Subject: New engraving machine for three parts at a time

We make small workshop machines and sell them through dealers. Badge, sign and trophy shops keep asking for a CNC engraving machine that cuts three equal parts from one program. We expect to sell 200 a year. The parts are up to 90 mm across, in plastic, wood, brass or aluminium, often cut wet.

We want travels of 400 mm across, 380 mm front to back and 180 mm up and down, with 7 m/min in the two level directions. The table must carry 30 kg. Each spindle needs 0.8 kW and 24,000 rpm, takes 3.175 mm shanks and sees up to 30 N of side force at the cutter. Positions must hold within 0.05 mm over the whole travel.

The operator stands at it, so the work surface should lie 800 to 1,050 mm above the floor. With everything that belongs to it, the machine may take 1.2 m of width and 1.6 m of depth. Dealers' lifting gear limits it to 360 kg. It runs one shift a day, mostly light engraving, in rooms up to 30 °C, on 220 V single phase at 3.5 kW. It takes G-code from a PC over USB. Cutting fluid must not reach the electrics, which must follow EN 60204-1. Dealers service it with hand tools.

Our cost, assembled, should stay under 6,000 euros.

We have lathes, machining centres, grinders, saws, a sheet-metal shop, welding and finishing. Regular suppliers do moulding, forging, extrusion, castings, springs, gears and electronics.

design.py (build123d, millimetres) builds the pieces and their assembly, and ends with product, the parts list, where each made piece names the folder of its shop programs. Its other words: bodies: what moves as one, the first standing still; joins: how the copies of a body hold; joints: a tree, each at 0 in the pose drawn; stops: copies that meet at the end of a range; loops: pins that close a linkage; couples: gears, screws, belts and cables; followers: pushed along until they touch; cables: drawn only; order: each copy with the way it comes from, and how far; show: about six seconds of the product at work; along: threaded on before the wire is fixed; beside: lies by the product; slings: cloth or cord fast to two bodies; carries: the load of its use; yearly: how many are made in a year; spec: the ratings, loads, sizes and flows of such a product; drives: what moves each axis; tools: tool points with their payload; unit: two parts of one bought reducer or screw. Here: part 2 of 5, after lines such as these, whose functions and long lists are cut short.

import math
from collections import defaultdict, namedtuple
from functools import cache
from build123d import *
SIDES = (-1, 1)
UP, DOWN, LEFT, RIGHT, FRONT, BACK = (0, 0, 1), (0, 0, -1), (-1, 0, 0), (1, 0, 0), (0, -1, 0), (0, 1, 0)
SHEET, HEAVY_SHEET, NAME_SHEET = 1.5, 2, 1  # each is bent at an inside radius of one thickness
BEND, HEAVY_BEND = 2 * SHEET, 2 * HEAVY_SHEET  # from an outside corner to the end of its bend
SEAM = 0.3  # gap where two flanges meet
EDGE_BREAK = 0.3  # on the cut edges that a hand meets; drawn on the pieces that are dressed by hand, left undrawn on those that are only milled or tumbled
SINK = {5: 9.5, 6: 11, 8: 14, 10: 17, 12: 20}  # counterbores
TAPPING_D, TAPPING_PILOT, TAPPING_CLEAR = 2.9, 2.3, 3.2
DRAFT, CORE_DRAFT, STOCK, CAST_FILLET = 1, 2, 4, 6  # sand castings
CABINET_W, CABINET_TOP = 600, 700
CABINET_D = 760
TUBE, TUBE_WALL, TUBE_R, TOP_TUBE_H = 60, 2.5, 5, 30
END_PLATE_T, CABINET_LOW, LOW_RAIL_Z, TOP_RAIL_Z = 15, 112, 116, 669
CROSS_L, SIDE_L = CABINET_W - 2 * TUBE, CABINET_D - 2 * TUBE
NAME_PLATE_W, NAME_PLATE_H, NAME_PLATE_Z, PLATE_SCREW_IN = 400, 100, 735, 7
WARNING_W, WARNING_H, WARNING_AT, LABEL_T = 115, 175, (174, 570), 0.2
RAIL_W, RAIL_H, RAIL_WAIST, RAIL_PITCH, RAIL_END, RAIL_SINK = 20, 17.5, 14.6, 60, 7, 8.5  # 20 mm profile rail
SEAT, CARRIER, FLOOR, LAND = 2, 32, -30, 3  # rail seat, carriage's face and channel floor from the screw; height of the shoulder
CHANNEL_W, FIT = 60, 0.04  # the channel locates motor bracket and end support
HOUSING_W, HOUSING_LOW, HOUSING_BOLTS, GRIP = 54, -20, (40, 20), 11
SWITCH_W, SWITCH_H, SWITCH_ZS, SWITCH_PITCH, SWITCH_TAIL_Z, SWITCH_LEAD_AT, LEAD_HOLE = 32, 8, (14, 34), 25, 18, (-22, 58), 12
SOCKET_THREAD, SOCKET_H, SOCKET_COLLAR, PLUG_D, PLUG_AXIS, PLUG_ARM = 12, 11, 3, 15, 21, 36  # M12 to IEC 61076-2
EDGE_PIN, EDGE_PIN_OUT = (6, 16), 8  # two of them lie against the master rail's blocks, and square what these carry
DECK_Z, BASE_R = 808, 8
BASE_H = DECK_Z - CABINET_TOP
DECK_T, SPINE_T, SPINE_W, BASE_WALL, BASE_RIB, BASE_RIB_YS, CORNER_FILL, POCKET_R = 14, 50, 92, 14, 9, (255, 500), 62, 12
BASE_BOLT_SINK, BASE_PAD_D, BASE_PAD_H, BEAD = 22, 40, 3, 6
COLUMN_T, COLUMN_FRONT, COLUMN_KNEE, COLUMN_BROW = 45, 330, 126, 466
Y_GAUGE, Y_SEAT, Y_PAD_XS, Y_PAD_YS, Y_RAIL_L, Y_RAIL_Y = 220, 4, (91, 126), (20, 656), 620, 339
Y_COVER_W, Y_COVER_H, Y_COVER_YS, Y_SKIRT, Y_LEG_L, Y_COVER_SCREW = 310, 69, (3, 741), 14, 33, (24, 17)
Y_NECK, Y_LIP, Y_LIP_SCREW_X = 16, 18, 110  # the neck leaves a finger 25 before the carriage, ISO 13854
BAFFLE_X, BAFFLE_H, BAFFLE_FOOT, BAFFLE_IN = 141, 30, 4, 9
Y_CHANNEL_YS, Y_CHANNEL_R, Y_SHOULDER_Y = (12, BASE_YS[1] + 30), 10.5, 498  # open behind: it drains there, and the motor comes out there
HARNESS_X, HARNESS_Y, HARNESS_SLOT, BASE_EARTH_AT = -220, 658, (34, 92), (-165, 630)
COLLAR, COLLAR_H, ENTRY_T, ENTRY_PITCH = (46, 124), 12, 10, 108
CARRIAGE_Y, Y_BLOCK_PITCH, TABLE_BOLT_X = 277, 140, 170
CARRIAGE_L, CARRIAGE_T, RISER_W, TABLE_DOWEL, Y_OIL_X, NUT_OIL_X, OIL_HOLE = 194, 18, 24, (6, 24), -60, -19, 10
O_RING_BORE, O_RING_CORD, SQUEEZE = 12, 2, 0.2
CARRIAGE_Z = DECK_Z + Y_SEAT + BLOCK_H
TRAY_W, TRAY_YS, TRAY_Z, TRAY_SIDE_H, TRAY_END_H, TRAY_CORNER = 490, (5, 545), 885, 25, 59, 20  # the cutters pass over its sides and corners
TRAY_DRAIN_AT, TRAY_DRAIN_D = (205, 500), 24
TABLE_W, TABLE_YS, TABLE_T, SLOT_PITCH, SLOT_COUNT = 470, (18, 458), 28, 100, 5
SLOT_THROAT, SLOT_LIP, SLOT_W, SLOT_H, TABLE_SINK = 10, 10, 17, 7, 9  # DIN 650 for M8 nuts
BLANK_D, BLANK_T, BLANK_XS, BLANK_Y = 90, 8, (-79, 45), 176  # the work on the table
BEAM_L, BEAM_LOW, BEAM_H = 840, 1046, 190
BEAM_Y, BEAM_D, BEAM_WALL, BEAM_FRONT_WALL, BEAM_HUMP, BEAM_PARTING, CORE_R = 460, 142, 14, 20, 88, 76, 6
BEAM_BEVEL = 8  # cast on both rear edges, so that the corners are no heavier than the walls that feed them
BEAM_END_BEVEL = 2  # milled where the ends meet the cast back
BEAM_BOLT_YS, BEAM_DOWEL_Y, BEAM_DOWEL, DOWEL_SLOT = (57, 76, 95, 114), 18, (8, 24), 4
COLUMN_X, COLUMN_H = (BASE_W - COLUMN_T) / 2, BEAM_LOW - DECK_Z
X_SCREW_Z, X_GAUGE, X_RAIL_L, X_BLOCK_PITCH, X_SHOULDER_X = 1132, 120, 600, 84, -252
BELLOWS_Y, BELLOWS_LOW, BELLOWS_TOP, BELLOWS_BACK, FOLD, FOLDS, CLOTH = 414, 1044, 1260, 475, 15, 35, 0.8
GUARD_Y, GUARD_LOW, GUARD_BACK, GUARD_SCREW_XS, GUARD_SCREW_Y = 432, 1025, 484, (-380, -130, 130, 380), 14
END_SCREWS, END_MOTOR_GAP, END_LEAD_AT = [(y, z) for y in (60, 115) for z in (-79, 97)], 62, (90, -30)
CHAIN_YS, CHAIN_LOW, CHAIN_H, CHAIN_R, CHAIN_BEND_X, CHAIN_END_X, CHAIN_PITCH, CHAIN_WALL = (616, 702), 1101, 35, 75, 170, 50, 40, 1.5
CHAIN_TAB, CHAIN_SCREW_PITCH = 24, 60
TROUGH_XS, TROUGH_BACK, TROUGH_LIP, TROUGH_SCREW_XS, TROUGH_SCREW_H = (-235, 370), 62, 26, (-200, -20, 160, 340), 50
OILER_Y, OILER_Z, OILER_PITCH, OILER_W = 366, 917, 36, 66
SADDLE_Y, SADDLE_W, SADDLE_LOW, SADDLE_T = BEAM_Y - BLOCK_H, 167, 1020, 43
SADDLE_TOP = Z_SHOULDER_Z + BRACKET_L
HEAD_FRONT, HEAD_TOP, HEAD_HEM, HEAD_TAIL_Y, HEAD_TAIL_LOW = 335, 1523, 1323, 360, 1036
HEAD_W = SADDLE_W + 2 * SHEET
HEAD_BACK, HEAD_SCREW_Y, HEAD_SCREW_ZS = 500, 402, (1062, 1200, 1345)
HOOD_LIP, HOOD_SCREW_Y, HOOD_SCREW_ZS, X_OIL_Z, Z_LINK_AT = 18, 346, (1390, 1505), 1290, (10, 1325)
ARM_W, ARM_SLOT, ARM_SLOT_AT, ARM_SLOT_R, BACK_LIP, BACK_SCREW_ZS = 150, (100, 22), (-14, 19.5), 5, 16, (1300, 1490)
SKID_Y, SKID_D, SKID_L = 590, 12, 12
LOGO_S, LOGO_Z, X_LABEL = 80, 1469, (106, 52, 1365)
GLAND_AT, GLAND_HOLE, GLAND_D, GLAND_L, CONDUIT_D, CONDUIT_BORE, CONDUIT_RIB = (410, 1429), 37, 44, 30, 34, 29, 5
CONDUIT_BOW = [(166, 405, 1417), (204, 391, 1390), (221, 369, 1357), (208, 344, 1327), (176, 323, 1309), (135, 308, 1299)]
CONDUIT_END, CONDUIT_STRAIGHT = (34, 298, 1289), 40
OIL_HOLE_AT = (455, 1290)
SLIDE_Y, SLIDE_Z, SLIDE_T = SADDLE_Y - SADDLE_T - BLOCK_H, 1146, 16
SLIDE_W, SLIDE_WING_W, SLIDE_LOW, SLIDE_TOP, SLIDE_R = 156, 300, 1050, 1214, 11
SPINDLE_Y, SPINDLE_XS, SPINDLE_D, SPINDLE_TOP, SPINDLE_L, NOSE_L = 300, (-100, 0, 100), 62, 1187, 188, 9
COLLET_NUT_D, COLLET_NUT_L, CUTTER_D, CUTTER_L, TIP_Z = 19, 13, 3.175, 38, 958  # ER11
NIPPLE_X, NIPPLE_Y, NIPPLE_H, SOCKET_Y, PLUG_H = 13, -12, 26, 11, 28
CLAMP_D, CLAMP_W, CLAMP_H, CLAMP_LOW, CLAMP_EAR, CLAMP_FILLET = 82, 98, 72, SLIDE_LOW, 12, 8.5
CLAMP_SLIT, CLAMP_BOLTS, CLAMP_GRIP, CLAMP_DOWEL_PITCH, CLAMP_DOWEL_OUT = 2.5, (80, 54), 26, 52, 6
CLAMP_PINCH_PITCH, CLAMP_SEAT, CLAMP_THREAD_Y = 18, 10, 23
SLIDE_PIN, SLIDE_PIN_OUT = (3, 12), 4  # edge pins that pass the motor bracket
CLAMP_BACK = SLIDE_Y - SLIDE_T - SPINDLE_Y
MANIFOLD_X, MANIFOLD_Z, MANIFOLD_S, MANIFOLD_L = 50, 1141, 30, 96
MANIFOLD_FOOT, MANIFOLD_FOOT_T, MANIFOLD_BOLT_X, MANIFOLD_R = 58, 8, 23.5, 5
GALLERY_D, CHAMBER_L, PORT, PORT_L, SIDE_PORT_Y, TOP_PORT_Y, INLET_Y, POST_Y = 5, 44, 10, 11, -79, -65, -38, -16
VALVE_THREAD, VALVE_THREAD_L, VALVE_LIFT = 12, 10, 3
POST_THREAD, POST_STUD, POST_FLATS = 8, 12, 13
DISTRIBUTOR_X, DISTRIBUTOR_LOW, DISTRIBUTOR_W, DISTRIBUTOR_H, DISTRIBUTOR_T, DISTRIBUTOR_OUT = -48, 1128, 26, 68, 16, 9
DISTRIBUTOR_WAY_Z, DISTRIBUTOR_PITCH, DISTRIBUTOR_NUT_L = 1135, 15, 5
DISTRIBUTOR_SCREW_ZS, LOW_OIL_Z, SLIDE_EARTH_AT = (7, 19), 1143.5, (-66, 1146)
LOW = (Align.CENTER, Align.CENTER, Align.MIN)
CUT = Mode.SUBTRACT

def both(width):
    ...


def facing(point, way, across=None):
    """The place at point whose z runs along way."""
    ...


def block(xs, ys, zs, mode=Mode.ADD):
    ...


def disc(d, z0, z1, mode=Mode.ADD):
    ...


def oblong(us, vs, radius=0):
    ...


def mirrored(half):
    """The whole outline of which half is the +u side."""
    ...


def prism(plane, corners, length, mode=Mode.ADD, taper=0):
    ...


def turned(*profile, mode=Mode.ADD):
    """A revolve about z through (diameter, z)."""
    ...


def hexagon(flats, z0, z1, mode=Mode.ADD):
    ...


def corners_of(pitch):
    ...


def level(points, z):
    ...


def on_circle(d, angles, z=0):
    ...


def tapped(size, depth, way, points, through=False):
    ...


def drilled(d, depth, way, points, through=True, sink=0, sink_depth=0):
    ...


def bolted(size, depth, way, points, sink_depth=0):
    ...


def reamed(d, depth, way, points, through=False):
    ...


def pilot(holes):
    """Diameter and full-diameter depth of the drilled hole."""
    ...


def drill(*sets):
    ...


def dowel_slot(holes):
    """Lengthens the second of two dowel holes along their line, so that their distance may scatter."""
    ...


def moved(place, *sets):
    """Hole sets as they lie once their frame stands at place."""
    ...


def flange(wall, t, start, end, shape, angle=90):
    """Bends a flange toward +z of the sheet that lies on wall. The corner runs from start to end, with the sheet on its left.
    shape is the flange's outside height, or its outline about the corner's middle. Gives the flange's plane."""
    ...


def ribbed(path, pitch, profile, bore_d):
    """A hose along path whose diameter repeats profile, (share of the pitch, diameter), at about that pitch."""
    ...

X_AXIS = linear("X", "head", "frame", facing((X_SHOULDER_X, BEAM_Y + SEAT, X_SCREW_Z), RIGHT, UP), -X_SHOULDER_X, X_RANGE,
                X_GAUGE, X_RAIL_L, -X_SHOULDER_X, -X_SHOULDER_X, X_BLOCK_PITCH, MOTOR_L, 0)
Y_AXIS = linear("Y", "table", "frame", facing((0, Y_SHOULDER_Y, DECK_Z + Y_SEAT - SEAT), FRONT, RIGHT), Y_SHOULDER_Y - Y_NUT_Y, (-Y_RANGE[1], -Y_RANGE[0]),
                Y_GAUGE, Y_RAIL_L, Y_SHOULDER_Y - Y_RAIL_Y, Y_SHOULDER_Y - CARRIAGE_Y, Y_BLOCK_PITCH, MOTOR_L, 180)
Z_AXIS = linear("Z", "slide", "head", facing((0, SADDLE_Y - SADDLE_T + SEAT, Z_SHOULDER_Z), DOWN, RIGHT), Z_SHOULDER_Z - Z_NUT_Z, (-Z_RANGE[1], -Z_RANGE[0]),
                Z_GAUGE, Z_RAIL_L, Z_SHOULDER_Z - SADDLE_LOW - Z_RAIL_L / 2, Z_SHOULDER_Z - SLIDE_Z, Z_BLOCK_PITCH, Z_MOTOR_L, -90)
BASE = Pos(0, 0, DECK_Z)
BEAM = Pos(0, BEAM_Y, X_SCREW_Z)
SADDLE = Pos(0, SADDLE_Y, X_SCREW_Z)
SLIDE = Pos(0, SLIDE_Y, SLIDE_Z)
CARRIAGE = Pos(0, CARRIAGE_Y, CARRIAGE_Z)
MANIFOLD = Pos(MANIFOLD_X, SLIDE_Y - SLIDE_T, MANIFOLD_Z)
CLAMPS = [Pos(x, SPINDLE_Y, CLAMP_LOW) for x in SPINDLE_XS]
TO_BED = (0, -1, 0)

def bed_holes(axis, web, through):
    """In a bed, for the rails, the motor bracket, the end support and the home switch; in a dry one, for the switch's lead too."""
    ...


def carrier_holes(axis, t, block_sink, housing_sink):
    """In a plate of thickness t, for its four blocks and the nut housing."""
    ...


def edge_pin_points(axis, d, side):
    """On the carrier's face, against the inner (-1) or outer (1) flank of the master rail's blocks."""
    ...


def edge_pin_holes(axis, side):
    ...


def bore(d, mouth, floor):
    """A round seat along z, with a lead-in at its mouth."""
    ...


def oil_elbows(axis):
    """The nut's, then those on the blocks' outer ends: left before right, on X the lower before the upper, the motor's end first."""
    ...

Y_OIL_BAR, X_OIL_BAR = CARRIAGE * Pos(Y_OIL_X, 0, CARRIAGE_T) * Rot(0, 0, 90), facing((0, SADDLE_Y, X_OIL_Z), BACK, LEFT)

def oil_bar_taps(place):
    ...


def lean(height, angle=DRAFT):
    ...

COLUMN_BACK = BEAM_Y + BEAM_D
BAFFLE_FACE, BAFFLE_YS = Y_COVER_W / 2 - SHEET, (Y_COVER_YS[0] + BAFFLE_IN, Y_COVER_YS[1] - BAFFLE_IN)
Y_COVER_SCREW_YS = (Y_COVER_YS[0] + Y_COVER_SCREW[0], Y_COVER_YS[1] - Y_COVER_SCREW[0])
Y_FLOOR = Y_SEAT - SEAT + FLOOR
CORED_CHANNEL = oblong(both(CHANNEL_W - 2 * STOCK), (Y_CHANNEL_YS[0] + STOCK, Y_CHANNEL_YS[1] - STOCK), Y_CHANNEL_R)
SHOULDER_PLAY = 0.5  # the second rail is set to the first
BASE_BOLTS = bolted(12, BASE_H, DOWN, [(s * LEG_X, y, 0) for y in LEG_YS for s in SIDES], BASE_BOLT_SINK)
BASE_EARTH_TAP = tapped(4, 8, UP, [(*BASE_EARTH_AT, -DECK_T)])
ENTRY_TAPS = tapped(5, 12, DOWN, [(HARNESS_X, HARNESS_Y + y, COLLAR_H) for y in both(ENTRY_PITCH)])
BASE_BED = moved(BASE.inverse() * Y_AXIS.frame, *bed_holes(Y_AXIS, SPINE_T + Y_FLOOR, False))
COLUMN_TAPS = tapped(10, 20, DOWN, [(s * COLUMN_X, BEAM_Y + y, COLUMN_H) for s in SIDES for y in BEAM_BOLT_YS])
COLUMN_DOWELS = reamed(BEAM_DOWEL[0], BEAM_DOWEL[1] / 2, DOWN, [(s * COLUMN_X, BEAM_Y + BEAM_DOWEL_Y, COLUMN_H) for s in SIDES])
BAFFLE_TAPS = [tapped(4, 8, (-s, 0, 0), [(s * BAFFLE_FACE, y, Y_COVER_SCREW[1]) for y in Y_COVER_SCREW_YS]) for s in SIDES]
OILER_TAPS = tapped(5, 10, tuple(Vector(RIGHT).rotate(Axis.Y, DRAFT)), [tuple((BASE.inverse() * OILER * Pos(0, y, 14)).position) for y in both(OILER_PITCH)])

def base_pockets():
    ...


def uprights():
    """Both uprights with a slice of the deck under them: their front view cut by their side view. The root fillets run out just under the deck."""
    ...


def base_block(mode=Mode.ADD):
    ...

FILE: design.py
@cache
def base_casting():
    """As it leaves the sand, parted at the deck."""
    pockets, pair = base_pockets(), uprights()
    with BuildPart() as casting:
        base_block()
        with Locations(*[(x, y, -BASE_H - STOCK) for x, y, _ in BASE_BOLTS.points]):
            Cone(BASE_PAD_D / 2 - 0.5, BASE_PAD_D / 2, BASE_PAD_H + STOCK, align=LOW)
        fillet(casting.edges().filter_by(GeomType.CIRCLE).filter_by(lambda e: abs(e.radius - BASE_PAD_D / 2) < 0.01), BASE_PAD_H - 1)
        for s in SIDES:
            prism(Plane.XY, oblong([s * x for x in Y_PAD_XS], Y_PAD_YS, 5), Y_SEAT + LAND + STOCK, taper=CORE_DRAFT)
            prism(Plane.XY, oblong((s * BAFFLE_X, s * (BAFFLE_FACE + STOCK)), BAFFLE_YS, 5), BAFFLE_H, taper=CORE_DRAFT)
        prism(Plane((HARNESS_X, HARNESS_Y, 0)), oblong(*map(both, COLLAR), POCKET_R), COLLAR_H, taper=CORE_DRAFT)
        deck = casting.faces().filter_by(Plane.XY).filter_by_position(Axis.Z, -0.1, 0.1)[0]
        fillet([e for wire in deck.inner_wires() for e in wire.edges()], CAST_FILLET / 2)
        add(pair)
        add([*pockets, cored_channel()], mode=CUT)
        with Locations((HARNESS_X, HARNESS_Y)):
            add(harness_way(), mode=CUT)
    return casting.part


def cored_channel():
    with BuildPart() as sand:
        prism(Plane.XY, CORED_CHANNEL, Y_FLOOR + STOCK, taper=CORE_DRAFT)
        fillet(sand.faces().sort_by(Axis.Z)[0].edges(), CAST_FILLET / 2)
    return sand.part


def harness_way():
    with BuildPart() as sand:
        prism(Plane.XY.offset(COLLAR_H), oblong(*map(both, HARNESS_SLOT), POCKET_R), -COLLAR_H - 2 * DECK_T, taper=-CORE_DRAFT)
    return sand.part


def rail_shoulder(axis, side):
    """How far from the screw the land ends on that side."""
    return axis.gauge / 2 - RAIL_W / 2 - (SHOULDER_PLAY if side < 0 else 0)


def make_base():
    casting = base_casting()
    with BuildPart() as base:
        add(casting)
        block(both(CABINET_W), (0, Y_CHANNEL_YS[1]), (-BASE_H, COLUMN_H), Mode.INTERSECT)
        for s in SIDES:
            block((s * (Y_PAD_XS[0] - 5), s * (Y_PAD_XS[1] + 5)), (0, CABINET_D), (Y_SEAT + LAND, BAFFLE_H), CUT)
            block((s * rail_shoulder(Y_AXIS, s), s * (Y_PAD_XS[1] + 5)), (0, CABINET_D), (Y_SEAT, BAFFLE_H), CUT)
            block((s * BAFFLE_FACE, s * (BAFFLE_FACE + 2 * STOCK)), (0, CABINET_D), (BAFFLE_FOOT, BAFFLE_H), CUT)
        prism(Plane.XY, oblong(both(CHANNEL_W), Y_CHANNEL_YS, Y_CHANNEL_R), Y_FLOOR, CUT)
        drill(BASE_BOLTS, *BASE_BED, COLUMN_TAPS, COLUMN_DOWELS, *BAFFLE_TAPS, OILER_TAPS, BASE_EARTH_TAP, ENTRY_TAPS)
    return base.part


def make_slot_grommet(slot, radius, t):
    """On a wall from z = 0 down to -t."""
    with BuildPart() as grommet:
        for z in (0, -t - 2):
            prism(Plane.XY.offset(z), oblong(*[both(v + 5) for v in slot], radius + 2.5), 2)
        prism(Plane.XY, oblong(*map(both, slot), radius), -t)
        prism(Plane.XY.offset(2), oblong(*[both(v - 3) for v in slot], radius - 1.5), -t - 4, CUT)
    return grommet.part


ENTRY = BASE * Pos(HARNESS_X, HARNESS_Y, COLLAR_H)
ENTRY_HOLES = bolted(5, ENTRY_T, DOWN, [(0, y, ENTRY_T) for y in both(ENTRY_PITCH)])


def make_cable_entry():
    """Shuts the deck's only opening; it grips and seals each lead, and splits to take leads that have their plugs on."""
    # Frame, inserts and gasket are drawn as one
    with BuildPart() as entry:
        prism(Plane.XY, oblong(*[both(v - 1) for v in COLLAR], POCKET_R), ENTRY_T)
        drill(ENTRY_HOLES, *[drilled(d, ENTRY_T, UP, [(x - HARNESS_X, y - HARNESS_Y, 0)]) for x, y, d in DECK_LEADS.values()])
    return entry.part


def make_deck_seal():
    """A bead of sealant from the base to apron and side panels, down its rear corners and along the rear rail"""
    apron, back, plate_top = make_apron(), CABINET_D - TUBE_R, CABINET_TOP - DECK_Z
    with BuildPart() as bead:
        block(both(CABINET_W), (0, back), (-BEAD, 0))
        block(both(CABINET_W), (back - BEAD, back), (plate_top, 0))
        block(both(CROSS_L), (back - BEAD, back), (TOP_RAIL_Z + TOP_TUBE_H - DECK_Z, 0))
        base_block(CUT)
        add(BASE.inverse() * APRON * apron, mode=CUT)
        with Locations(*[(x, y) for x, y, _ in BASE_BOLTS.points]):
            disc(BASE_PAD_D + 2 * BASE_PAD_H - 2, plate_top, BASE_PAD_H - BASE_H, CUT)
    return bead.part


# ================================================================ carriage, tray and table
RISER_H = TRAY_Z - CARRIAGE_Z
TABLE_BOLT_POINTS = corners_of((2 * TABLE_BOLT_X, Y_BLOCK_PITCH))
TABLE_DOWEL_POINTS = [(s * TABLE_BOLT_X, 0) for s in SIDES]
CARRIAGE_BOLTS = moved(CARRIAGE.inverse() * Y_AXIS.frame, *carrier_holes(Y_AXIS, CARRIAGE_T, CARRIAGE_T - GRIP, CARRIAGE_T - GRIP))
CARRIAGE_TAPS = tapped(8, 17, DOWN, level(TABLE_BOLT_POINTS, RISER_H))
CARRIAGE_DOWELS = reamed(TABLE_DOWEL[0], TABLE_DOWEL[1] / 2, DOWN, level(TABLE_DOWEL_POINTS, RISER_H))
CARRIAGE_SEALS = drilled(O_RING_BORE + 2 * O_RING_CORD, O_RING_CORD * (1 - SQUEEZE), DOWN, level(TABLE_BOLT_POINTS + TABLE_DOWEL_POINTS, RISER_H))  # under each hole of the tray
CARRIAGE_PINS, CARRIAGE_OIL_TAPS = moved(CARRIAGE.inverse() * Y_AXIS.frame, edge_pin_holes(Y_AXIS, -1))[0], oil_bar_taps(CARRIAGE.inverse() * Y_OIL_BAR)
CARRIAGE_OIL_WAY = drilled(OIL_HOLE, CARRIAGE_T, UP, [(NUT_OIL_X, oil_elbows(Y_AXIS)[0].position.Y - CARRIAGE_Y, 0)])
TABLE_BOLTS = bolted(8, TABLE_T, DOWN, level(TABLE_BOLT_POINTS, TABLE_T), TABLE_SINK)
TABLE_DOWELS = reamed(TABLE_DOWEL[0], TABLE_DOWEL[1] / 2, UP, level(TABLE_DOWEL_POINTS, 0))
TABLE_SPAN = [y - CARRIAGE_Y for y in TABLE_YS]
SLOT_XS = [(k - (SLOT_COUNT - 1) / 2) * SLOT_PITCH for k in range(SLOT_COUNT)]


def make_carriage():
    outer, inner = TABLE_BOLT_X + RISER_W / 2, TABLE_BOLT_X - RISER_W / 2
    with BuildPart() as carriage:
        prism(Plane.XZ.offset(-CARRIAGE_L / 2), mirrored([(outer, 0), (outer, RISER_H), (inner, RISER_H), (inner, CARRIAGE_T)]), CARRIAGE_L)
        drill(*CARRIAGE_BOLTS, CARRIAGE_TAPS, CARRIAGE_DOWELS, CARRIAGE_SEALS, CARRIAGE_PINS, CARRIAGE_OIL_TAPS, CARRIAGE_OIL_WAY)
    return carriage.part


def make_o_ring():
    with BuildPart() as ring:
        Torus((O_RING_BORE + O_RING_CORD) / 2, O_RING_CORD / 2)
    return ring.part


def make_tray(dressed=True):
    # The four corners are welded tight; their beads aren't drawn
    t, x, (y0, y1) = HEAVY_SHEET, TRAY_W / 2, [y - CARRIAGE_Y for y in TRAY_YS]
    inset, corner = x - HEAVY_BEND, x - TRAY_CORNER
    end = mirrored([(x, HEAVY_BEND), (x, TRAY_SIDE_H, 1), (corner, TRAY_SIDE_H, 1), (corner, TRAY_END_H, 1)])
    side = oblong(both(y1 - y0 - 2 * (t + SEAM)), (HEAVY_BEND, TRAY_SIDE_H))
    with BuildPart() as tray:
        prism(Plane.XY, oblong((-inset, inset), (y0 + HEAVY_BEND, y1 - HEAVY_BEND)), t)
        flange(Plane.XY, t, (-inset, y0), (inset, y0), end)
        flange(Plane.XY, t, (inset, y1), (-inset, y1), end)
        flange(Plane.XY, t, (x, y0 + HEAVY_BEND), (x, y1 - HEAVY_BEND), side)
        flange(Plane.XY, t, (-x, y1 - HEAVY_BEND), (-x, y0 + HEAVY_BEND), side)
        drill(bolted(8, t, UP, level(TABLE_BOLT_POINTS, 0)), drilled(TABLE_DOWEL[0] + 1, t, UP, level(TABLE_DOWEL_POINTS, 0)),
              drilled(TRAY_DRAIN_D, t, UP, [(TRAY_DRAIN_AT[0], TRAY_DRAIN_AT[1] - CARRIAGE_Y, 0)]))
        if dressed:
            chamfer([e for e in tray.edges().filter_by(Axis.Z) if abs(e.center().X) > x - SEAM], EDGE_BREAK)
    return tray.part


def make_table():
    lip, floor = TABLE_T - SLOT_LIP, TABLE_T - SLOT_LIP - SLOT_H
    slot = mirrored([(SLOT_W / 2, floor), (SLOT_W / 2, lip), (SLOT_THROAT / 2, lip), (SLOT_THROAT / 2, TABLE_T)])
    with BuildPart() as table:
        prism(Plane.XY, oblong(both(TABLE_W), TABLE_SPAN, 3), TABLE_T)
        for x in SLOT_XS:
            prism(Plane.XZ.offset(-TABLE_SPAN[1]), [(x + u, v) for u, v in slot], TABLE_SPAN[1] - TABLE_SPAN[0], CUT)
        drill(TABLE_BOLTS, TABLE_DOWELS)
        dowel_slot(TABLE_DOWELS)
    return table.part


def make_blank():
    with BuildPart() as blank:
        disc(BLANK_D, 0, BLANK_T)
    return blank.part


DRAIN_THREAD, DRAIN_PITCH, DRAIN_SOCKET_D, DRAIN_SOCKET_L, DRAIN_GRIP = 26.44, 1.814, 33, 15, 12  # G3/4, ISO 228
DRAIN_DROP, DRAIN_REACH, DRAIN_BARB, DRAIN_HOSE, STRAINER_D, STRAINER_H = 33, 48, 19, 24, 64, 10
DRAIN = Pos(*TRAY_DRAIN_AT, TRAY_Z)


def make_drain_elbow():
    """It screws into the socket under the tray, whose underside is z = 0."""
    with BuildPart() as elbow:
        disc(DRAIN_THREAD, -DRAIN_DROP - 13, DRAIN_GRIP - DRAIN_SOCKET_L)
        with Locations(facing((0, 0, -DRAIN_DROP), BACK)):
            disc(DRAIN_BARB, 0, DRAIN_REACH)
            disc(DRAIN_BARB - 3, 0, DRAIN_REACH, CUT)
        disc(20, -DRAIN_DROP - 9, 0, CUT)
    return elbow.part


def make_strainer():
    """Its rim stands on the tray's floor, z = 0, and its spigot in the drain; slits of 2 mm run down to the floor."""
    with BuildPart() as strainer:
        turned((0, STRAINER_H), (STRAINER_D - 10, STRAINER_H), (STRAINER_D, 0), (STRAINER_D - 2, 0), (STRAINER_D - 11, STRAINER_H - 1), (0, STRAINER_H - 1))
        with PolarLocations(STRAINER_D / 2, 30):
            Box(STRAINER_D / 2, 2, STRAINER_H, align=LOW, mode=CUT)
        with PolarLocations(0.1, 2, angular_range=180):
            block(both(TRAY_DRAIN_D - 1), both(1), (-4, STRAINER_H - 0.5))
    return strainer.part


Y_COVER = Pos(0, 0, DECK_Z + Y_COVER_H) * Rot(0, 180, 0)  # built on its back


def make_y_cover(dressed=True):
    """Open behind: with its four screws out, it slides forward from between carriage and tray."""
    x, (y0, y1), leg, foot = Y_COVER_W / 2, Y_COVER_YS, Y_COVER_H - BAFFLE_FOOT - 1, Y_COVER_H - BAFFLE_H + 1
    front, middle = y0 + SHEET + SEAM, (y0 + BEND + y1) / 2
    side = [(y1, BEND), (y1, Y_SKIRT, 2), (front + Y_NECK, Y_SKIRT, 5), (front + Y_NECK, foot, 5), (front + Y_LEG_L, foot, 3), (front + Y_LEG_L, leg, 3), (front, leg), (front, BEND)]  # back, down
    with BuildPart() as cover:
        prism(Plane.XY, oblong((BEND - x, x - BEND), (y0 + BEND, y1)), SHEET)
        flange(Plane.XY, SHEET, (x, y0 + BEND), (x, y1), [(middle - c[0], *c[1:]) for c in side])
        flange(Plane.XY, SHEET, (-x, y1), (-x, y0 + BEND), [(c[0] - middle, *c[1:]) for c in side])
        flange(Plane.XY, SHEET, (BEND - x, y0), (x - BEND, y0), oblong((-x, x), (BEND, Y_COVER_H - 0.5)))
        drill(*Y_COVER_HOLES, Y_COVER_TOP_HOLES)
        if dressed:
            chamfer(cover.faces().sort_by(Axis.Y)[-1].edges(), EDGE_BREAK)
            chamfer([e for e in cover.edges().filter_by(Axis.Z) if abs(e.center().X) > x - SEAM and e.center().Y < front + SEAM], EDGE_BREAK)
    return cover.part


Y_COVER_HOLES = [bolted(4, SHEET, (-s, 0, 0), [(s * Y_COVER_W / 2, Y_COVER_SCREW_YS[0], Y_COVER_H - Y_COVER_SCREW[1])]) for s in SIDES]
Y_COVER_TOP_HOLES = drilled(TAPPING_CLEAR, SHEET, UP, [(s * Y_LIP_SCREW_X, Y_COVER_YS[1] - Y_LIP + 7, 0) for s in SIDES])
Y_COVER_END = facing((0, Y_COVER_YS[1], DECK_Z), FRONT, RIGHT)  # built on its outside: y runs up from the deck
Y_COVER_END_HOLES = [bolted(4, SHEET, (-s, 0, 0), [(s * Y_COVER_W / 2, Y_COVER_SCREW[1], Y_COVER_SCREW[0])]) for s in SIDES]


def make_y_cover_end(dressed=True):
    """Shuts the cover behind, and carries its top on a lip."""
    x, top, low, high = Y_COVER_W / 2, Y_COVER_H - SHEET, BAFFLE_FOOT + 1, Y_COVER_H - Y_SKIRT - 1
    with BuildPart() as end:
        prism(Plane.XY, oblong((BEND - x, x - BEND), (0.5, top - BEND)), SHEET)
        flange(Plane.XY, SHEET, (x, low), (x, high), Y_LEG_L)
        flange(Plane.XY, SHEET, (-x, high), (-x, low), Y_LEG_L)
        flange(Plane.XY, SHEET, (x - BEND, top), (BEND - x, top), Y_LIP)
        drill(*Y_COVER_END_HOLES, drilled(TAPPING_PILOT, SHEET, FRONT, [(u, top, Y_COVER_YS[1] - y) for u, y, _ in Y_COVER_TOP_HOLES.points]))
        if dressed:
            chamfer([e for e in end.edges().filter_by(GeomType.LINE) if abs(e.center().X) > x - SEAM and e.center().Z > 2 * BEND], EDGE_BREAK)
            chamfer(end.edges().filter_by(Axis.X).group_by(Axis.Y)[0], EDGE_BREAK)
    return end.part


# ================================================================ beam
BEAM_ZS = (BEAM_LOW - X_SCREW_Z, BEAM_LOW + BEAM_H - X_SCREW_Z)
X_FLOOR = SEAT - FLOOR
BEAM_BED = moved(BEAM.inverse() * X_AXIS.frame, *bed_holes(X_AXIS, BEAM_WALL, True))
BEAM_BOLT_POINTS = [(s * COLUMN_X, y) for s in SIDES for y in BEAM_BOLT_YS]
BEAM_SPOT_Z = BEAM_ZS[0] + BEAM_WALL - 1
BEAM_BOLTS = bolted(10, BEAM_WALL - 1, DOWN, level(BEAM_BOLT_POINTS, BEAM_SPOT_Z))
BEAM_KEY_WAYS = drilled(SINK[10], BEAM_ZS[1] - BEAM_SPOT_Z, DOWN, level(BEAM_BOLT_POINTS, BEAM_ZS[1]))  # through the top wall, to spot faces inside
BEAM_DOWELS = reamed(BEAM_DOWEL[0], BEAM_DOWEL[1] / 2 + 0.5, UP, [(s * COLUMN_X, BEAM_DOWEL_Y, BEAM_ZS[0]) for s in SIDES])
BEAM_GUARD_TAPS = tapped(4, 8, UP, [(x, GUARD_SCREW_Y, BEAM_ZS[0]) for x in GUARD_SCREW_XS])
BEAM_END_TAPS = [tapped(4, 8, (-s, 0, 0), [(s * BEAM_L / 2, y, z) for y, z in END_SCREWS]) for s in SIDES]
BEAM_TROUGH_TAPS = tapped(4, 8, FRONT, [(x, BEAM_D, CHAIN_LOW - HEAVY_SHEET + TROUGH_SCREW_H - X_SCREW_Z) for x in TROUGH_SCREW_XS])


def beam_hollow():
    """The core's section, (y, z), with its draft about the parting; the hump backs the screw's channel."""
    low, high, back, hump = BEAM_ZS[0] + BEAM_WALL, BEAM_ZS[1] - BEAM_WALL, BEAM_D - BEAM_WALL, X_FLOOR + BEAM_WALL
    front_lean, back_lean, hump_lean = lean(BEAM_PARTING - BEAM_FRONT_WALL), lean(back - BEAM_PARTING), lean(hump - BEAM_FRONT_WALL, CORE_DRAFT)
    return [(BEAM_FRONT_WALL, low + front_lean, CORE_R), (BEAM_PARTING, low), (back, low + back_lean, CORE_R), (back, high - back_lean, CORE_R), (BEAM_PARTING, high),
            (BEAM_FRONT_WALL, high - front_lean, CORE_R), (BEAM_FRONT_WALL, BEAM_HUMP / 2 + hump_lean, CORE_R), (hump, BEAM_HUMP / 2, CORE_R),
            (hump, -BEAM_HUMP / 2, CORE_R), (BEAM_FRONT_WALL, -BEAM_HUMP / 2 - hump_lean, CORE_R)]


def bed_section(axis, seat, way):
    """(across, depth) of a bed's face from side -1 to side 1: a land on each side of the channel, up to the rail. way: +1 if the bed lies toward +depth."""
    land, floor, edge = seat - way * LAND, seat + way * (SEAT - FLOOR), CHANNEL_W / 2
    a, b = -rail_shoulder(axis, -1), rail_shoulder(axis, 1)
    return [(a, seat), (a, land), (-edge, land), (-edge, floor), (edge, floor), (edge, land), (b, land), (b, seat)]


def beam_bevels():
    """Takes both rear edges off the beam, or off its pattern with the stock."""
    reach, length = BEAM_BEVEL + 2 * STOCK, BEAM_L + 4 * STOCK
    for s, z in zip(SIDES, BEAM_ZS):
        y, z = BEAM_D + STOCK, z + s * STOCK
        prism(Plane.YZ.offset(-length / 2), [(y, z), (y - reach, z), (y, z - s * reach)], length, CUT)


def make_beam():
    ends = Plane.YZ.offset(-BEAM_L / 2)
    with BuildPart() as beam:
        prism(ends, [(0, BEAM_ZS[0]), *[(y, z) for z, y in bed_section(X_AXIS, 0, 1)], (0, BEAM_ZS[1]), (BEAM_D, BEAM_ZS[1]), (BEAM_D, BEAM_ZS[0])], BEAM_L)
        chamfer(beam.edges().filter_by(Axis.Z).group_by(Axis.Y)[-1], BEAM_END_BEVEL)
        prism(ends, beam_hollow(), BEAM_L, CUT)
        beam_bevels()
        drill(*BEAM_BED, BEAM_BOLTS, BEAM_KEY_WAYS, BEAM_DOWELS, BEAM_GUARD_TAPS, *BEAM_END_TAPS, BEAM_TROUGH_TAPS)
        dowel_slot(BEAM_DOWELS)
    return beam.part


END_PLATES = [BEAM * facing((x, 0, 0), RIGHT, BACK) for x in (-BEAM_L / 2 - SHEET, BEAM_L / 2)]
SMALL_GROMMET = (14, 11)  # passes an M8 plug


def make_end_plate(motor=False):
    shape = [(BELLOWS_Y, BELLOWS_LOW), (GUARD_Y, GUARD_LOW), (COLUMN_BACK, GUARD_LOW), (COLUMN_BACK, BEAM_LOW + BEAM_H), (BELLOWS_BACK, BELLOWS_TOP), (BELLOWS_Y, BELLOWS_TOP)]
    with BuildPart() as plate:
        prism(Plane.XY, [(y - BEAM_Y, z - X_SCREW_Z, 2) for y, z in shape], SHEET)
        drill(bolted(4, SHEET, UP, [(y, z, 0) for y, z in END_SCREWS]))
        if motor:
            prism(Plane.XY, oblong([SEAT + v for v in both(END_MOTOR_GAP)], both(END_MOTOR_GAP), 3), SHEET, CUT)
            prism(Plane.XY, oblong((SEAT, SEAT + END_MOTOR_GAP / 2 + SOCKET_H), both(SOCKET_THREAD + 6), 3), SHEET, CUT)  # it passes over the motor's sockets
            drill(drilled(SMALL_GROMMET[0], SHEET, UP, [(*END_LEAD_AT, 0)]))
    return plate.part


def make_motor_end_plate():
    return make_end_plate(motor=True)


GUARD = Pos(0, BEAM_Y, BEAM_LOW) * Rot(0, 180, 0)  # built on its back
GUARD_HOLES = bolted(4, SHEET, DOWN, [(x, GUARD_SCREW_Y, SHEET) for x in GUARD_SCREW_XS])


def make_guard():
    x, front, back, notch = BEAM_L / 2 - SEAM, GUARD_Y - BEAM_Y, GUARD_BACK - BEAM_Y, COLUMN_T / 2 + 2
    with BuildPart() as guard:
        prism(Plane.XY, mirrored([(x, front + BEND), (x, back), (COLUMN_X + notch, back), (COLUMN_X + notch, -8, 2), (COLUMN_X - notch, -8, 2), (COLUMN_X - notch, back)]), SHEET)
        flange(Plane.XY, SHEET, (-x, front), (x, front), BEAM_LOW - GUARD_LOW)
        drill(GUARD_HOLES)
    return guard.part


BELLOWS_L = (BEAM_L - HEAD_W) / 2


def make_bellows():
    """Pleats over the beam's front and top between two end frames; the origin is the upper front corner of one end."""
    back, low, frame = BELLOWS_BACK - BELLOWS_Y, BELLOWS_LOW - BELLOWS_TOP, SHEET

    def section(x, inset, thick):
        a, b = inset, inset + thick
        return Wire.make_polygon([(x, y, z) for y, z in ((a, low), (a, -a), (back, -a), (back, -b), (b, -b), (b, low))])

    step = (BELLOWS_L - 2 * frame) / (2 * FOLDS)
    thick = CLOTH * math.hypot(step, FOLD) / step
    with BuildPart() as bellows:
        add(Solid.make_loft([section(frame + k * step, (FOLD - thick) * (k % 2), thick) for k in range(2 * FOLDS + 1)], ruled=True))
        for x in (0, BELLOWS_L - frame):
            prism(Plane.YZ.offset(x), [(0, low), (0, 0), (back, 0), (back, -FOLD), (FOLD, -FOLD), (FOLD, low)], frame)
    return bellows.part


TROUGH = Pos(0, COLUMN_BACK, CHAIN_LOW - HEAVY_SHEET)
TROUGH_W = CHAIN_YS[1] - COLUMN_BACK + 6
CHAIN_Y, CHAIN_W = sum(CHAIN_YS) / 2, CHAIN_YS[1] - CHAIN_YS[0]
CHAIN_SCREWS = [(CHAIN_END_X - CHAIN_TAB / 2, CHAIN_Y + v) for v in both(CHAIN_SCREW_PITCH)]
TROUGH_HOLES = bolted(4, HEAVY_SHEET, FRONT, [(x, HEAVY_SHEET, TROUGH_SCREW_H) for x in TROUGH_SCREW_XS])


def make_chain_trough(dressed=True):
    t, (x0, x1) = HEAVY_SHEET, TROUGH_XS
    with BuildPart() as trough:
        prism(Plane.XY, oblong(TROUGH_XS, (HEAVY_BEND, TROUGH_W - HEAVY_BEND)), t)
        flange(Plane.XY, t, (x1, TROUGH_W), (x0, TROUGH_W), TROUGH_LIP)
        flange(Plane.XY, t, (x0, 0), (x1, 0), TROUGH_BACK)
        drill(TROUGH_HOLES, bolted(4, t, UP, [(x, y - COLUMN_BACK, 0) for x, y in CHAIN_SCREWS]))
        if dressed:
            chamfer(trough.faces().filter_by(Axis.X).edges(), EDGE_BREAK)
    return trough.part


CHAIN = Pos(CHAIN_BEND_X, CHAIN_Y, CHAIN_LOW + CHAIN_H / 2 + CHAIN_R)
ARM_TOP = CHAIN_LOW + 2 * CHAIN_R

def make_drag_chain():
    """Links of two cheeks and two cross bars, about the middle of the bend; each end has a foot for two screws."""
    run, bend = round((CHAIN_BEND_X - CHAIN_END_X) / CHAIN_PITCH), round(math.pi * CHAIN_R / CHAIN_PITCH)
    pins = [*[(-k * CHAIN_PITCH, -CHAIN_R) for k in range(run, 0, -1)], *[p[:2] for p in on_circle(2 * CHAIN_R, [-90 + 180 * k / bend for k in range(bend + 1)])],
            *[(-k * CHAIN_PITCH, CHAIN_R) for k in range(1, run + 1)]]
    with BuildPart() as chain:
        for k, (a, b) in enumerate(zip(pins, pins[1:])):
            along, outer = Vector(b[0] - a[0], 0, b[1] - a[1]), CHAIN_W / 2 - CHAIN_WALL * 0.9 * (k % 2)
            link = Plane(((a[0] + b[0]) / 2, 0, (a[1] + b[1]) / 2), along, FRONT)
            with BuildSketch(link.offset(outer - CHAIN_WALL), link.offset(-outer)):
                SlotCenterToCenter(along.length, CHAIN_H - 1)
            extrude(amount=CHAIN_WALL)
            with Locations(link.location):
                for s in SIDES:
                    block(both(16), (s * (CHAIN_H / 2 - 0.6), s * (CHAIN_H / 2 - 0.6 - CHAIN_WALL)), (-outer, outer))
        for z in (-CHAIN_R, CHAIN_R):
            low = z - CHAIN_H / 2
            block((pins[0][0] - CHAIN_TAB, pins[0][0] + 6), both(CHAIN_W), (low, low + CHAIN_WALL))
            drill(bolted(4, CHAIN_WALL, UP, [(x - CHAIN_BEND_X, y - CHAIN_Y, low) for x, y in CHAIN_SCREWS]))
    return chain.part


# The hand oil pump stands off the left upright: origin on the upright's face, at its lid
OILER_HOLES = bolted(5, 3, RIGHT, [(-3, y, 14) for y in both(OILER_PITCH)])
OILER_OUTLETS, OIL_CAP_AT = [(-58, 5, 20), (-14, 5, 20)], (-55, -19, 4)  # the second outlet, for the table


def make_oil_pump():
    with BuildPart() as pump:
        prism(Plane.XY, oblong((-OILER_W - 2, 0), both(OILER_W - 4), 3), 4)
        block((-3, 0), both(OILER_W - 12), (0, 24))
        with Locations((-OILER_W / 2 - 2, 0)):
            disc(24, 4, 12)
            disc(8, 12, 28)
            disc(15, 28, 40)
            disc(26, -52, 0)  # barrel and suction sieve
            disc(12, -68, -52)
        with Locations(*[at[:2] for at in OILER_OUTLETS]):
            disc(9, 4, OILER_OUTLETS[0][2])
        drill(OILER_HOLES)
    return pump.part


def make_oil_reservoir():
    with BuildPart() as jar:
        prism(Plane.XY, oblong((-OILER_W, -4), both(OILER_W - 8), 8), -86, taper=3)
        prism(Plane.XY, oblong((2 - OILER_W, -6), both(OILER_W - 12), 6.5), -84, CUT, 3)
    return jar.part


def make_oil_cap():
    with BuildPart() as cap:
        turned((0, 0), (20, 0), (20, 12), (15, 16), (0, 16))
    return cap.part


# ================================================================ saddle, head cover and slide
SADDLE_ZS = (SADDLE_LOW - X_SCREW_Z, SADDLE_TOP - X_SCREW_Z)
SADDLE_WEB = SADDLE_T - (SEAT - FLOOR)
SADDLE_BED = moved(SADDLE.inverse() * Z_AXIS.frame, *bed_holes(Z_AXIS, SADDLE_WEB, True))


def saddle_bolts():
    """For the X blocks and nut housing: counterbored under the Z rails, plain in the channel's floor."""
    (deep, _), (shallow, housing) = (moved(SADDLE.inverse() * X_AXIS.frame, *carrier_holes(X_AXIS, t, t - GRIP, 0)) for t in (SADDLE_T, SADDLE_WEB))
    return [deep._replace(points=[p for p in deep.points if abs(p[0]) > CHANNEL_W / 2]), shallow._replace(points=[p for p in shallow.points if abs(p[0]) < CHANNEL_W / 2]), housing]


SADDLE_BOLTS = saddle_bolts()
SADDLE_SIDE_TAPS = [tapped(4, 8, (-s, 0, 0), [(s * SADDLE_W / 2, HEAD_SCREW_Y - SADDLE_Y, z - X_SCREW_Z) for z in HEAD_SCREW_ZS]) for s in SIDES]
SADDLE_PINS, SADDLE_OIL_TAPS = moved(SADDLE.inverse() * X_AXIS.frame, edge_pin_holes(X_AXIS, 1))[0], oil_bar_taps(SADDLE.inverse() * X_OIL_BAR)


def make_saddle():
    x = SADDLE_W / 2
    with BuildPart() as saddle:
        prism(Plane.XY.offset(SADDLE_ZS[0]), [(-x, 0), (-x, -SADDLE_T), *bed_section(Z_AXIS, -SADDLE_T, 1), (x, -SADDLE_T), (x, 0)], SADDLE_ZS[1] - SADDLE_ZS[0])
        drill(*SADDLE_BED, *SADDLE_BOLTS, *SADDLE_SIDE_TAPS, SADDLE_PINS, SADDLE_OIL_TAPS)
    return saddle.part


HEAD = facing((0, HEAD_FRONT, HEAD_TOP), BACK, RIGHT)  # built face down: y runs down the front, z toward the back
BACK_SCREW_Y = HEAD_BACK - BACK_LIP + 6


HEAD_SIDES = [facing((x, 0, 0), RIGHT, BACK) for x in (-HEAD_W / 2, SADDLE_W / 2)]  # x and y are the machine's y and z


def head_side_holes(s):
    """From outside, for the screws into the saddle, the head's back and the cover."""
    way, face = (0, 0, -s), SHEET if s > 0 else 0
    return [bolted(4, SHEET, way, [(HEAD_SCREW_Y, z, face) for z in HEAD_SCREW_ZS]),
            *[drilled(TAPPING_CLEAR, SHEET, way, [(y, z, face) for z in zs]) for y, zs in ((BACK_SCREW_Y, BACK_SCREW_ZS), (HOOD_SCREW_Y, HOOD_SCREW_ZS))]]


LOGO_SCREWS = [(u, v) for u in both(LOGO_S - 2 * PLATE_SCREW_IN) for v in both(LOGO_S - 2 * PLATE_SCREW_IN)]


def make_head_cover():
    """Front and top: no line passes through them, so they lift off the Z motor, its coupling and its plugs."""
    x, hem = SADDLE_W / 2, HEAD_TOP - HEAD_HEM
    with BuildPart() as cover:
        prism(Plane.XY, oblong((BEND - x, x - BEND), (BEND, hem)), SHEET)
        lip = oblong(both(hem - BEND), (BEND, HOOD_LIP))
        flange(Plane.XY, SHEET, (x, BEND), (x, hem), lip)
        flange(Plane.XY, SHEET, (-x, hem), (-x, BEND), lip)
        flange(Plane.XY, SHEET, (BEND - x, 0), (x - BEND, 0), oblong((SEAM - x, x - SEAM), (BEND, HEAD_BACK - HEAD_FRONT)))
        drill(*[drilled(TAPPING_PILOT, SHEET, (-s, 0, 0), [(s * x, HEAD_TOP - z, HOOD_SCREW_Y - HEAD_FRONT) for z in HOOD_SCREW_ZS]) for s in SIDES],
              drilled(TAPPING_PILOT, SHEET, UP, [(u, HEAD_TOP - LOGO_Z + v, 0) for u, v in LOGO_SCREWS]))
    return cover.part


def make_head_side(s, hole, at):
    """It stays on the saddle, with the head's back, the bellows and the line that passes it."""
    step = BELLOWS_TOP - FOLD
    with BuildPart() as side:
        prism(Plane.XY, [(HEAD_FRONT, HEAD_TOP, 2), (HEAD_FRONT, HEAD_HEM, 2), (HEAD_TAIL_Y, HEAD_HEM, 2), (HEAD_TAIL_Y, HEAD_TAIL_LOW, 3), (SADDLE_Y, HEAD_TAIL_LOW, 3),
                         (SADDLE_Y, step, 1), (HEAD_BACK, step, 3), (HEAD_BACK, HEAD_TOP, 2)], SHEET)
        drill(*head_side_holes(s), drilled(hole, SHEET, UP, [(*at, 0)]))
    return side.part


def make_left_head_side():
    return make_head_side(-1, SMALL_GROMMET[0], OIL_HOLE_AT)


def make_right_head_side():
    return make_head_side(1, GLAND_HOLE, GLAND_AT)


HEAD_REAR = facing((0, HEAD_BACK, ARM_TOP), FRONT, RIGHT)  # y runs up the plate, z into the head


def make_head_back():
    """Closes the head cover behind, and reaches over the beam to carry the drag chain's moving end."""
    t, x, top = HEAVY_SHEET, SADDLE_W / 2, HEAD_TOP - SHEET - SEAM - ARM_TOP
    reach, lip_low = CHAIN_YS[1] + 4 - HEAD_BACK + t, 3 * t + 4
    with BuildPart() as back:
        prism(Plane.XY, mirrored([(ARM_W / 2, t), (ARM_W / 2, lip_low, 1), (x - HEAVY_BEND, lip_low), (x - HEAVY_BEND, top)]), t)
        flange(Plane.XY, t, (x, lip_low), (x, top), BACK_LIP)
        flange(Plane.XY, t, (-x, top), (-x, lip_low), BACK_LIP)
        inside = Plane((0, 0, t), LEFT, DOWN)
        flange(inside, t, (-ARM_W / 2, -t), (ARM_W / 2, -t), [(-ARM_W / 2, HEAVY_BEND), (ARM_W / 2, HEAVY_BEND), (ARM_W / 2, reach, 5), (-ARM_W / 2, reach, 5)])
        prism(Plane.XY, oblong(*[[at + v for v in both(size)] for at, size in zip(ARM_SLOT_AT, ARM_SLOT)], ARM_SLOT_R), t, CUT)
        drill(*[drilled(TAPPING_PILOT, t, (-s, 0, 0), [(s * x, z - ARM_TOP, HEAD_BACK - BACK_SCREW_Y) for z in BACK_SCREW_ZS]) for s in SIDES],
              bolted(4, t, FRONT, [(u, 0, HEAD_BACK - y) for u, y in (*CHAIN_SCREWS, (0, SKID_Y))]))
    return back.part


def make_skid():
    """It runs 1 mm over the beam."""
    with BuildPart() as skid:
        disc(SKID_D, 0, SKID_L)
        disc(4, 0, SKID_L, CUT)
    return skid.part


def make_name_plate(size, screws):
    with BuildPart() as plate:
        prism(Plane.XY, oblong(*map(both, size), 2), NAME_SHEET)
        drill(drilled(TAPPING_CLEAR, NAME_SHEET, UP, [(u, v, 0) for u, v in screws]))
    return plate.part


def make_logo_plate():
    return make_name_plate((LOGO_S, LOGO_S), LOGO_SCREWS)


def make_label(width, height):
    with BuildPart() as label:
        prism(Plane.XY, oblong(both(width), both(height), 1), LABEL_T)
    return label.part


CLAMP_CROWN, CLAMP_DEEP = -CLAMP_D / 2, CLAMP_BACK + CLAMP_D / 2
CLAMP_HOLES = bolted(6, CLAMP_DEEP, BACK, [(u, CLAMP_CROWN, CLAMP_H / 2 + v) for u, v in corners_of(CLAMP_BOLTS)], CLAMP_DEEP - CLAMP_GRIP)
CLAMP_PINCH_HOLES = bolted(6, CLAMP_D / 2, BACK, [(CLAMP_BOLTS[0] / 2, CLAMP_CROWN, CLAMP_H / 2 + v) for v in both(CLAMP_PINCH_PITCH)], CLAMP_D / 2 - CLAMP_SEAT)
CLAMP_PINCH_TAPS = tapped(6, CLAMP_D / 2 + CLAMP_THREAD_Y, BACK, CLAMP_PINCH_HOLES.points)
CLAMP_DOWELS = reamed(EDGE_PIN[0], CLAMP_DOWEL_OUT + 0.5, FRONT, [(0, CLAMP_BACK, CLAMP_H / 2 + v) for v in both(CLAMP_DOWEL_PITCH)])
MANIFOLD_BOLTS = bolted(4, MANIFOLD_FOOT_T, BACK, [(s * MANIFOLD_BOLT_X, -MANIFOLD_FOOT_T, 0) for s in SIDES])
DISTRIBUTOR = Pos(DISTRIBUTOR_X, SLIDE_Y - SLIDE_T, DISTRIBUTOR_LOW)
DISTRIBUTOR_DEEP = DISTRIBUTOR_T + DISTRIBUTOR_OUT
DISTRIBUTOR_HOLES = bolted(4, DISTRIBUTOR_DEEP, BACK, [(-4, -DISTRIBUTOR_DEEP, z) for z in DISTRIBUTOR_SCREW_ZS])


def on_slide(place, holes):
    return [(p[0], -SLIDE_T, p[2]) for p in moved(SLIDE.inverse() * place, holes)[0].points]


SLIDE_BOLTS = moved(SLIDE.inverse() * Z_AXIS.frame, *carrier_holes(Z_AXIS, SLIDE_T, 5.5, 6.5))
SLIDE_TAPS = [tapped(6, SLIDE_T, BACK, [p for place in CLAMPS for p in on_slide(place, CLAMP_HOLES)], True),
              tapped(4, SLIDE_T, BACK, on_slide(MANIFOLD, MANIFOLD_BOLTS) + on_slide(DISTRIBUTOR, DISTRIBUTOR_HOLES) + [(SLIDE_EARTH_AT[0], -SLIDE_T, SLIDE_EARTH_AT[1] - SLIDE_Z)], True)]
SLIDE_DOWELS = reamed(EDGE_PIN[0], SLIDE_T, BACK, [p for place in CLAMPS for p in on_slide(place, CLAMP_DOWELS)], True)
SLIDE_PINS = moved(SLIDE.inverse() * Z_AXIS.frame, reamed(SLIDE_PIN[0], SLIDE_T, TO_BED, [(x, y + SLIDE_T, z) for x, y, z in edge_pin_points(Z_AXIS, SLIDE_PIN[0], -1)], True))[0]
SLIDE_OIL_WAYS = drilled(LEAD_HOLE, SLIDE_T, BACK, [(x, -SLIDE_T, z - SLIDE_Z) for x, z in ((NUT_OIL_X, DISTRIBUTOR_WAY_Z), (0, LOW_OIL_Z))])
SLIDE_OUTLINE = mirrored([(SLIDE_WING_W / 2, SLIDE_LOW - SLIDE_Z, 2), (SLIDE_WING_W / 2, CLAMP_LOW + CLAMP_H - SLIDE_Z, 2),
                          (SLIDE_W / 2, CLAMP_LOW + CLAMP_H - SLIDE_Z, SLIDE_R), (SLIDE_W / 2, SLIDE_TOP - SLIDE_Z, 2)])


def make_slide():
    with BuildPart() as slide:
        prism(Plane.XZ, SLIDE_OUTLINE, SLIDE_T)
        drill(*SLIDE_BOLTS, *SLIDE_TAPS, SLIDE_DOWELS, SLIDE_PINS, SLIDE_OIL_WAYS)
    return slide.part


def clamp_outline():
    with BuildSketch() as face:
        Circle(CLAMP_D / 2)
        with Locations((0, -CLAMP_EAR)):
            Rectangle(CLAMP_W, CLAMP_EAR + CLAMP_BACK, align=(Align.CENTER, Align.MIN))
        fillet([v for v in face.vertices() if abs(v.Y + CLAMP_EAR) < 0.01 and abs(v.X) < CLAMP_D / 2], CLAMP_FILLET)
    return face.sketch


def make_spindle_clamp():
    """Two dowels place it and four screws behind the slit hold it; two more across the slit pinch the spindle, whose height is set without stirring the clamp."""
    with BuildPart() as clamp:
        extrude(clamp_outline(), CLAMP_H)
        bore(SPINDLE_D, CLAMP_H, 0)
        block((0, CLAMP_W), both(CLAMP_SLIT), (0, CLAMP_H), CUT)
        drill(CLAMP_HOLES, CLAMP_PINCH_HOLES, CLAMP_PINCH_TAPS, CLAMP_DOWELS)
        dowel_slot(CLAMP_DOWELS)
    return clamp.part


# Cutting fluid enters the rear gallery, passes the needle's seat, and leaves the chamber by three ports; fittings and bonnet go in with thread sealant
HALF_MANIFOLD = MANIFOLD_S / 2
MANIFOLD_OUTLINE = mirrored([(HALF_MANIFOLD, -MANIFOLD_L), (HALF_MANIFOLD, -MANIFOLD_FOOT_T, MANIFOLD_R), (MANIFOLD_FOOT / 2, -MANIFOLD_FOOT_T), (MANIFOLD_FOOT / 2, 0)])
OUTLETS = [((-HALF_MANIFOLD, SIDE_PORT_Y, 0), LEFT), ((0, TOP_PORT_Y, HALF_MANIFOLD), UP), ((HALF_MANIFOLD, SIDE_PORT_Y, 0), RIGHT)]
INLET = ((0, INLET_Y, HALF_MANIFOLD), UP)
VALVE_TAP = tapped(VALVE_THREAD, VALVE_THREAD_L + 3, BACK, [(0, -MANIFOLD_L, 0)])
CHAMBER_D = pilot(VALVE_TAP)[0]
MANIFOLD_HOLES = [MANIFOLD_BOLTS, VALVE_TAP, drilled(CHAMBER_D, CHAMBER_L, BACK, VALVE_TAP.points, False), drilled(GALLERY_D, MANIFOLD_L + INLET_Y + 4, BACK, VALVE_TAP.points, False),
                  *[tapped(PORT, PORT_L, tuple(-v for v in way), [at]) for at, way in (*OUTLETS, INLET)], drilled(GALLERY_D, HALF_MANIFOLD, DOWN, [INLET[0]], False),
                  tapped(POST_THREAD, POST_STUD + 3, DOWN, [(0, POST_Y, HALF_MANIFOLD)])]


def make_coolant_manifold():
    with BuildPart() as manifold:
        prism(Plane.XY.offset(-HALF_MANIFOLD), MANIFOLD_OUTLINE, MANIFOLD_S)
        drill(*MANIFOLD_HOLES)
    return manifold.part


# ---------------------------------------------------------------- bought pieces of the head
SPINDLES = [Pos(x, SPINDLE_Y, SPINDLE_TOP) for x in SPINDLE_XS]
SPINDLE_SHAFT, NOSE_Z = 15, -SPINDLE_L - NOSE_L
SPINDLE_ROTOR_D, SPINDLE_ROTOR_ZS = 26, (-140, -60)
COLLET_Z = NOSE_Z - 3 - COLLET_NUT_L
COLLET_THREAD, COLLET_D, COLLET_TAIL, COLLET_L = 14, 11.5, 6.5, 18  # DIN 6499, ER11


def make_spindle_body():
    d, rotor = SPINDLE_D - 0.02, SPINDLE_ROTOR_D + 0.6
    with BuildPart() as body:
        turned((0, 0), (d - 2, 0), (d, -1), (d, -16), (d - 1, -16.5), (d, -17), (d, 12 - SPINDLE_L), (d - 1, 11.5 - SPINDLE_L), (d, 11 - SPINDLE_L), (d, -SPINDLE_L),
               (d - 8, -SPINDLE_L - 4), (d - 18, NOSE_Z), (SPINDLE_SHAFT + 0.1, NOSE_Z), (SPINDLE_SHAFT + 0.1, SPINDLE_ROTOR_ZS[0] - 0.5), (rotor, SPINDLE_ROTOR_ZS[0] - 0.5),
               (rotor, SPINDLE_ROTOR_ZS[1] + 0.5), (SPINDLE_SHAFT + 0.1, SPINDLE_ROTOR_ZS[1] + 0.5), (SPINDLE_SHAFT + 0.1, -20), (0, -20))
        with Locations((0, SOCKET_Y)):
            block(both(24), both(24), (0, 2))
            disc(16, 2, 10)
        with Locations(*[(s * NIPPLE_X, NIPPLE_Y) for s in SIDES]):
            disc(9, 0, NIPPLE_H)
            for z0, z1 in ((0, 5), (12, NIPPLE_H - 4)):
                disc(13, z0, z1)
            disc(5, -10, NIPPLE_H, CUT)
    return body.part


def make_spindle_rotor():
    with BuildPart() as rotor:
        turned((0, -21), (SPINDLE_SHAFT, -21), (SPINDLE_SHAFT, SPINDLE_ROTOR_ZS[1]), (SPINDLE_ROTOR_D, SPINDLE_ROTOR_ZS[1]), (SPINDLE_ROTOR_D, SPINDLE_ROTOR_ZS[0]),
               (SPINDLE_SHAFT, SPINDLE_ROTOR_ZS[0]), (SPINDLE_SHAFT, NOSE_Z - 2), (COLLET_THREAD, NOSE_Z - 2), (COLLET_THREAD, COLLET_Z + 4),
               (COLLET_D - 1.1, COLLET_Z + 4), (COLLET_TAIL, COLLET_Z + COLLET_L), (COLLET_TAIL, COLLET_Z + 2 * COLLET_L), (0, COLLET_Z + 2 * COLLET_L))
    return rotor.part


def make_collet():
    """The slit taper in its clamping nut, their face on z = 0."""
    # Collet and nut are two parts, drawn as one
    with BuildPart() as collet:
        hexagon(17, 0, COLLET_NUT_L - 5)
        disc(COLLET_NUT_D, COLLET_NUT_L - 5, COLLET_NUT_L)
        disc(COLLET_THREAD, 3, COLLET_NUT_L, CUT)
        turned((0, 2), (COLLET_D - 1.1, 2), (COLLET_D - 1.1, 4), (COLLET_TAIL, COLLET_L), (0, COLLET_L))
        disc(CUTTER_D, 0, COLLET_L, CUT)
        block(both(COLLET_D), both(0.4), (3, COLLET_L), CUT)
    return collet.part


def make_cutter():
    """A 30 degree engraving point, ground to half its thickness."""
    with BuildPart() as cutter:
        turned((0, 0), (0.2, 0), (CUTTER_D, (CUTTER_D - 0.2) / 2 / math.tan(math.radians(15))), (CUTTER_D, CUTTER_L), (0, CUTTER_L))
        block(both(CUTTER_D), (0.05, CUTTER_D), (0, 8), CUT)
    return cutter.part


def make_spindle_plug():
    with BuildPart() as plug:
        turned((16, 3), (19, 3), (19, 12), (16, 13), (15, PLUG_H - 6), (11, PLUG_H), (0, PLUG_H), (0, 10), (16, 10))
    return plug.part


GLAND = facing((HEAD_W / 2, *GLAND_AT), RIGHT)
GLAND_THREAD, GLAND_SOCKET = 36, 8


def make_conduit_gland():
    claw = GLAND_SOCKET + 1.65 * CONDUIT_RIB  # in the conduit's second groove
    with BuildPart() as gland:
        turned((CONDUIT_BORE, -10), (GLAND_THREAD, -10), (GLAND_THREAD, 0), (GLAND_D - 2, 0), (GLAND_D - 2, GLAND_L - 8), (GLAND_D, GLAND_L - 8), (GLAND_D, GLAND_L - 2), (GLAND_D - 4, GLAND_L),
               (CONDUIT_D, GLAND_L), (CONDUIT_D, claw + 0.6), (CONDUIT_D - 1.4, claw), (CONDUIT_D, claw - 0.6), (CONDUIT_D, GLAND_SOCKET), (CONDUIT_BORE, GLAND_SOCKET))
        hexagon(GLAND_D - 1, 0, GLAND_SOCKET - 1)
        disc(CONDUIT_BORE, 0, GLAND_SOCKET, CUT)
    return gland.part


def make_gland_nut(thread, flats, height):
    with BuildPart() as nut:
        hexagon(flats, 0, height)
        disc(thread, 0, height, CUT)
    return nut.part


@cache
def conduit_path():
    start, end = Vector(HEAD_W / 2 + GLAND_SOCKET, *GLAND_AT), Vector(CONDUIT_END)
    a, b = start + Vector(GLAND_L, 0, 0), end + Vector(CONDUIT_STRAIGHT, 0, 0)
    return Wire([Edge.make_line(start, a), Edge.make_spline([a, *map(Vector, CONDUIT_BOW), b], [Vector(RIGHT), Vector(LEFT)], scale=False), Edge.make_line(b, end)])


def make_conduit():
    """From the gland's socket, where its origin lies."""
    path, root = conduit_path().moved(Pos(-(conduit_path() @ 0))), CONDUIT_BORE + 1.4
    with BuildPart() as conduit:
        add(ribbed(path, CONDUIT_RIB, [(0, CONDUIT_D), (0.35, CONDUIT_D), (0.65, root)], CONDUIT_BORE))
    return conduit.part


CLIP_W, CLIP_T = 12, 1
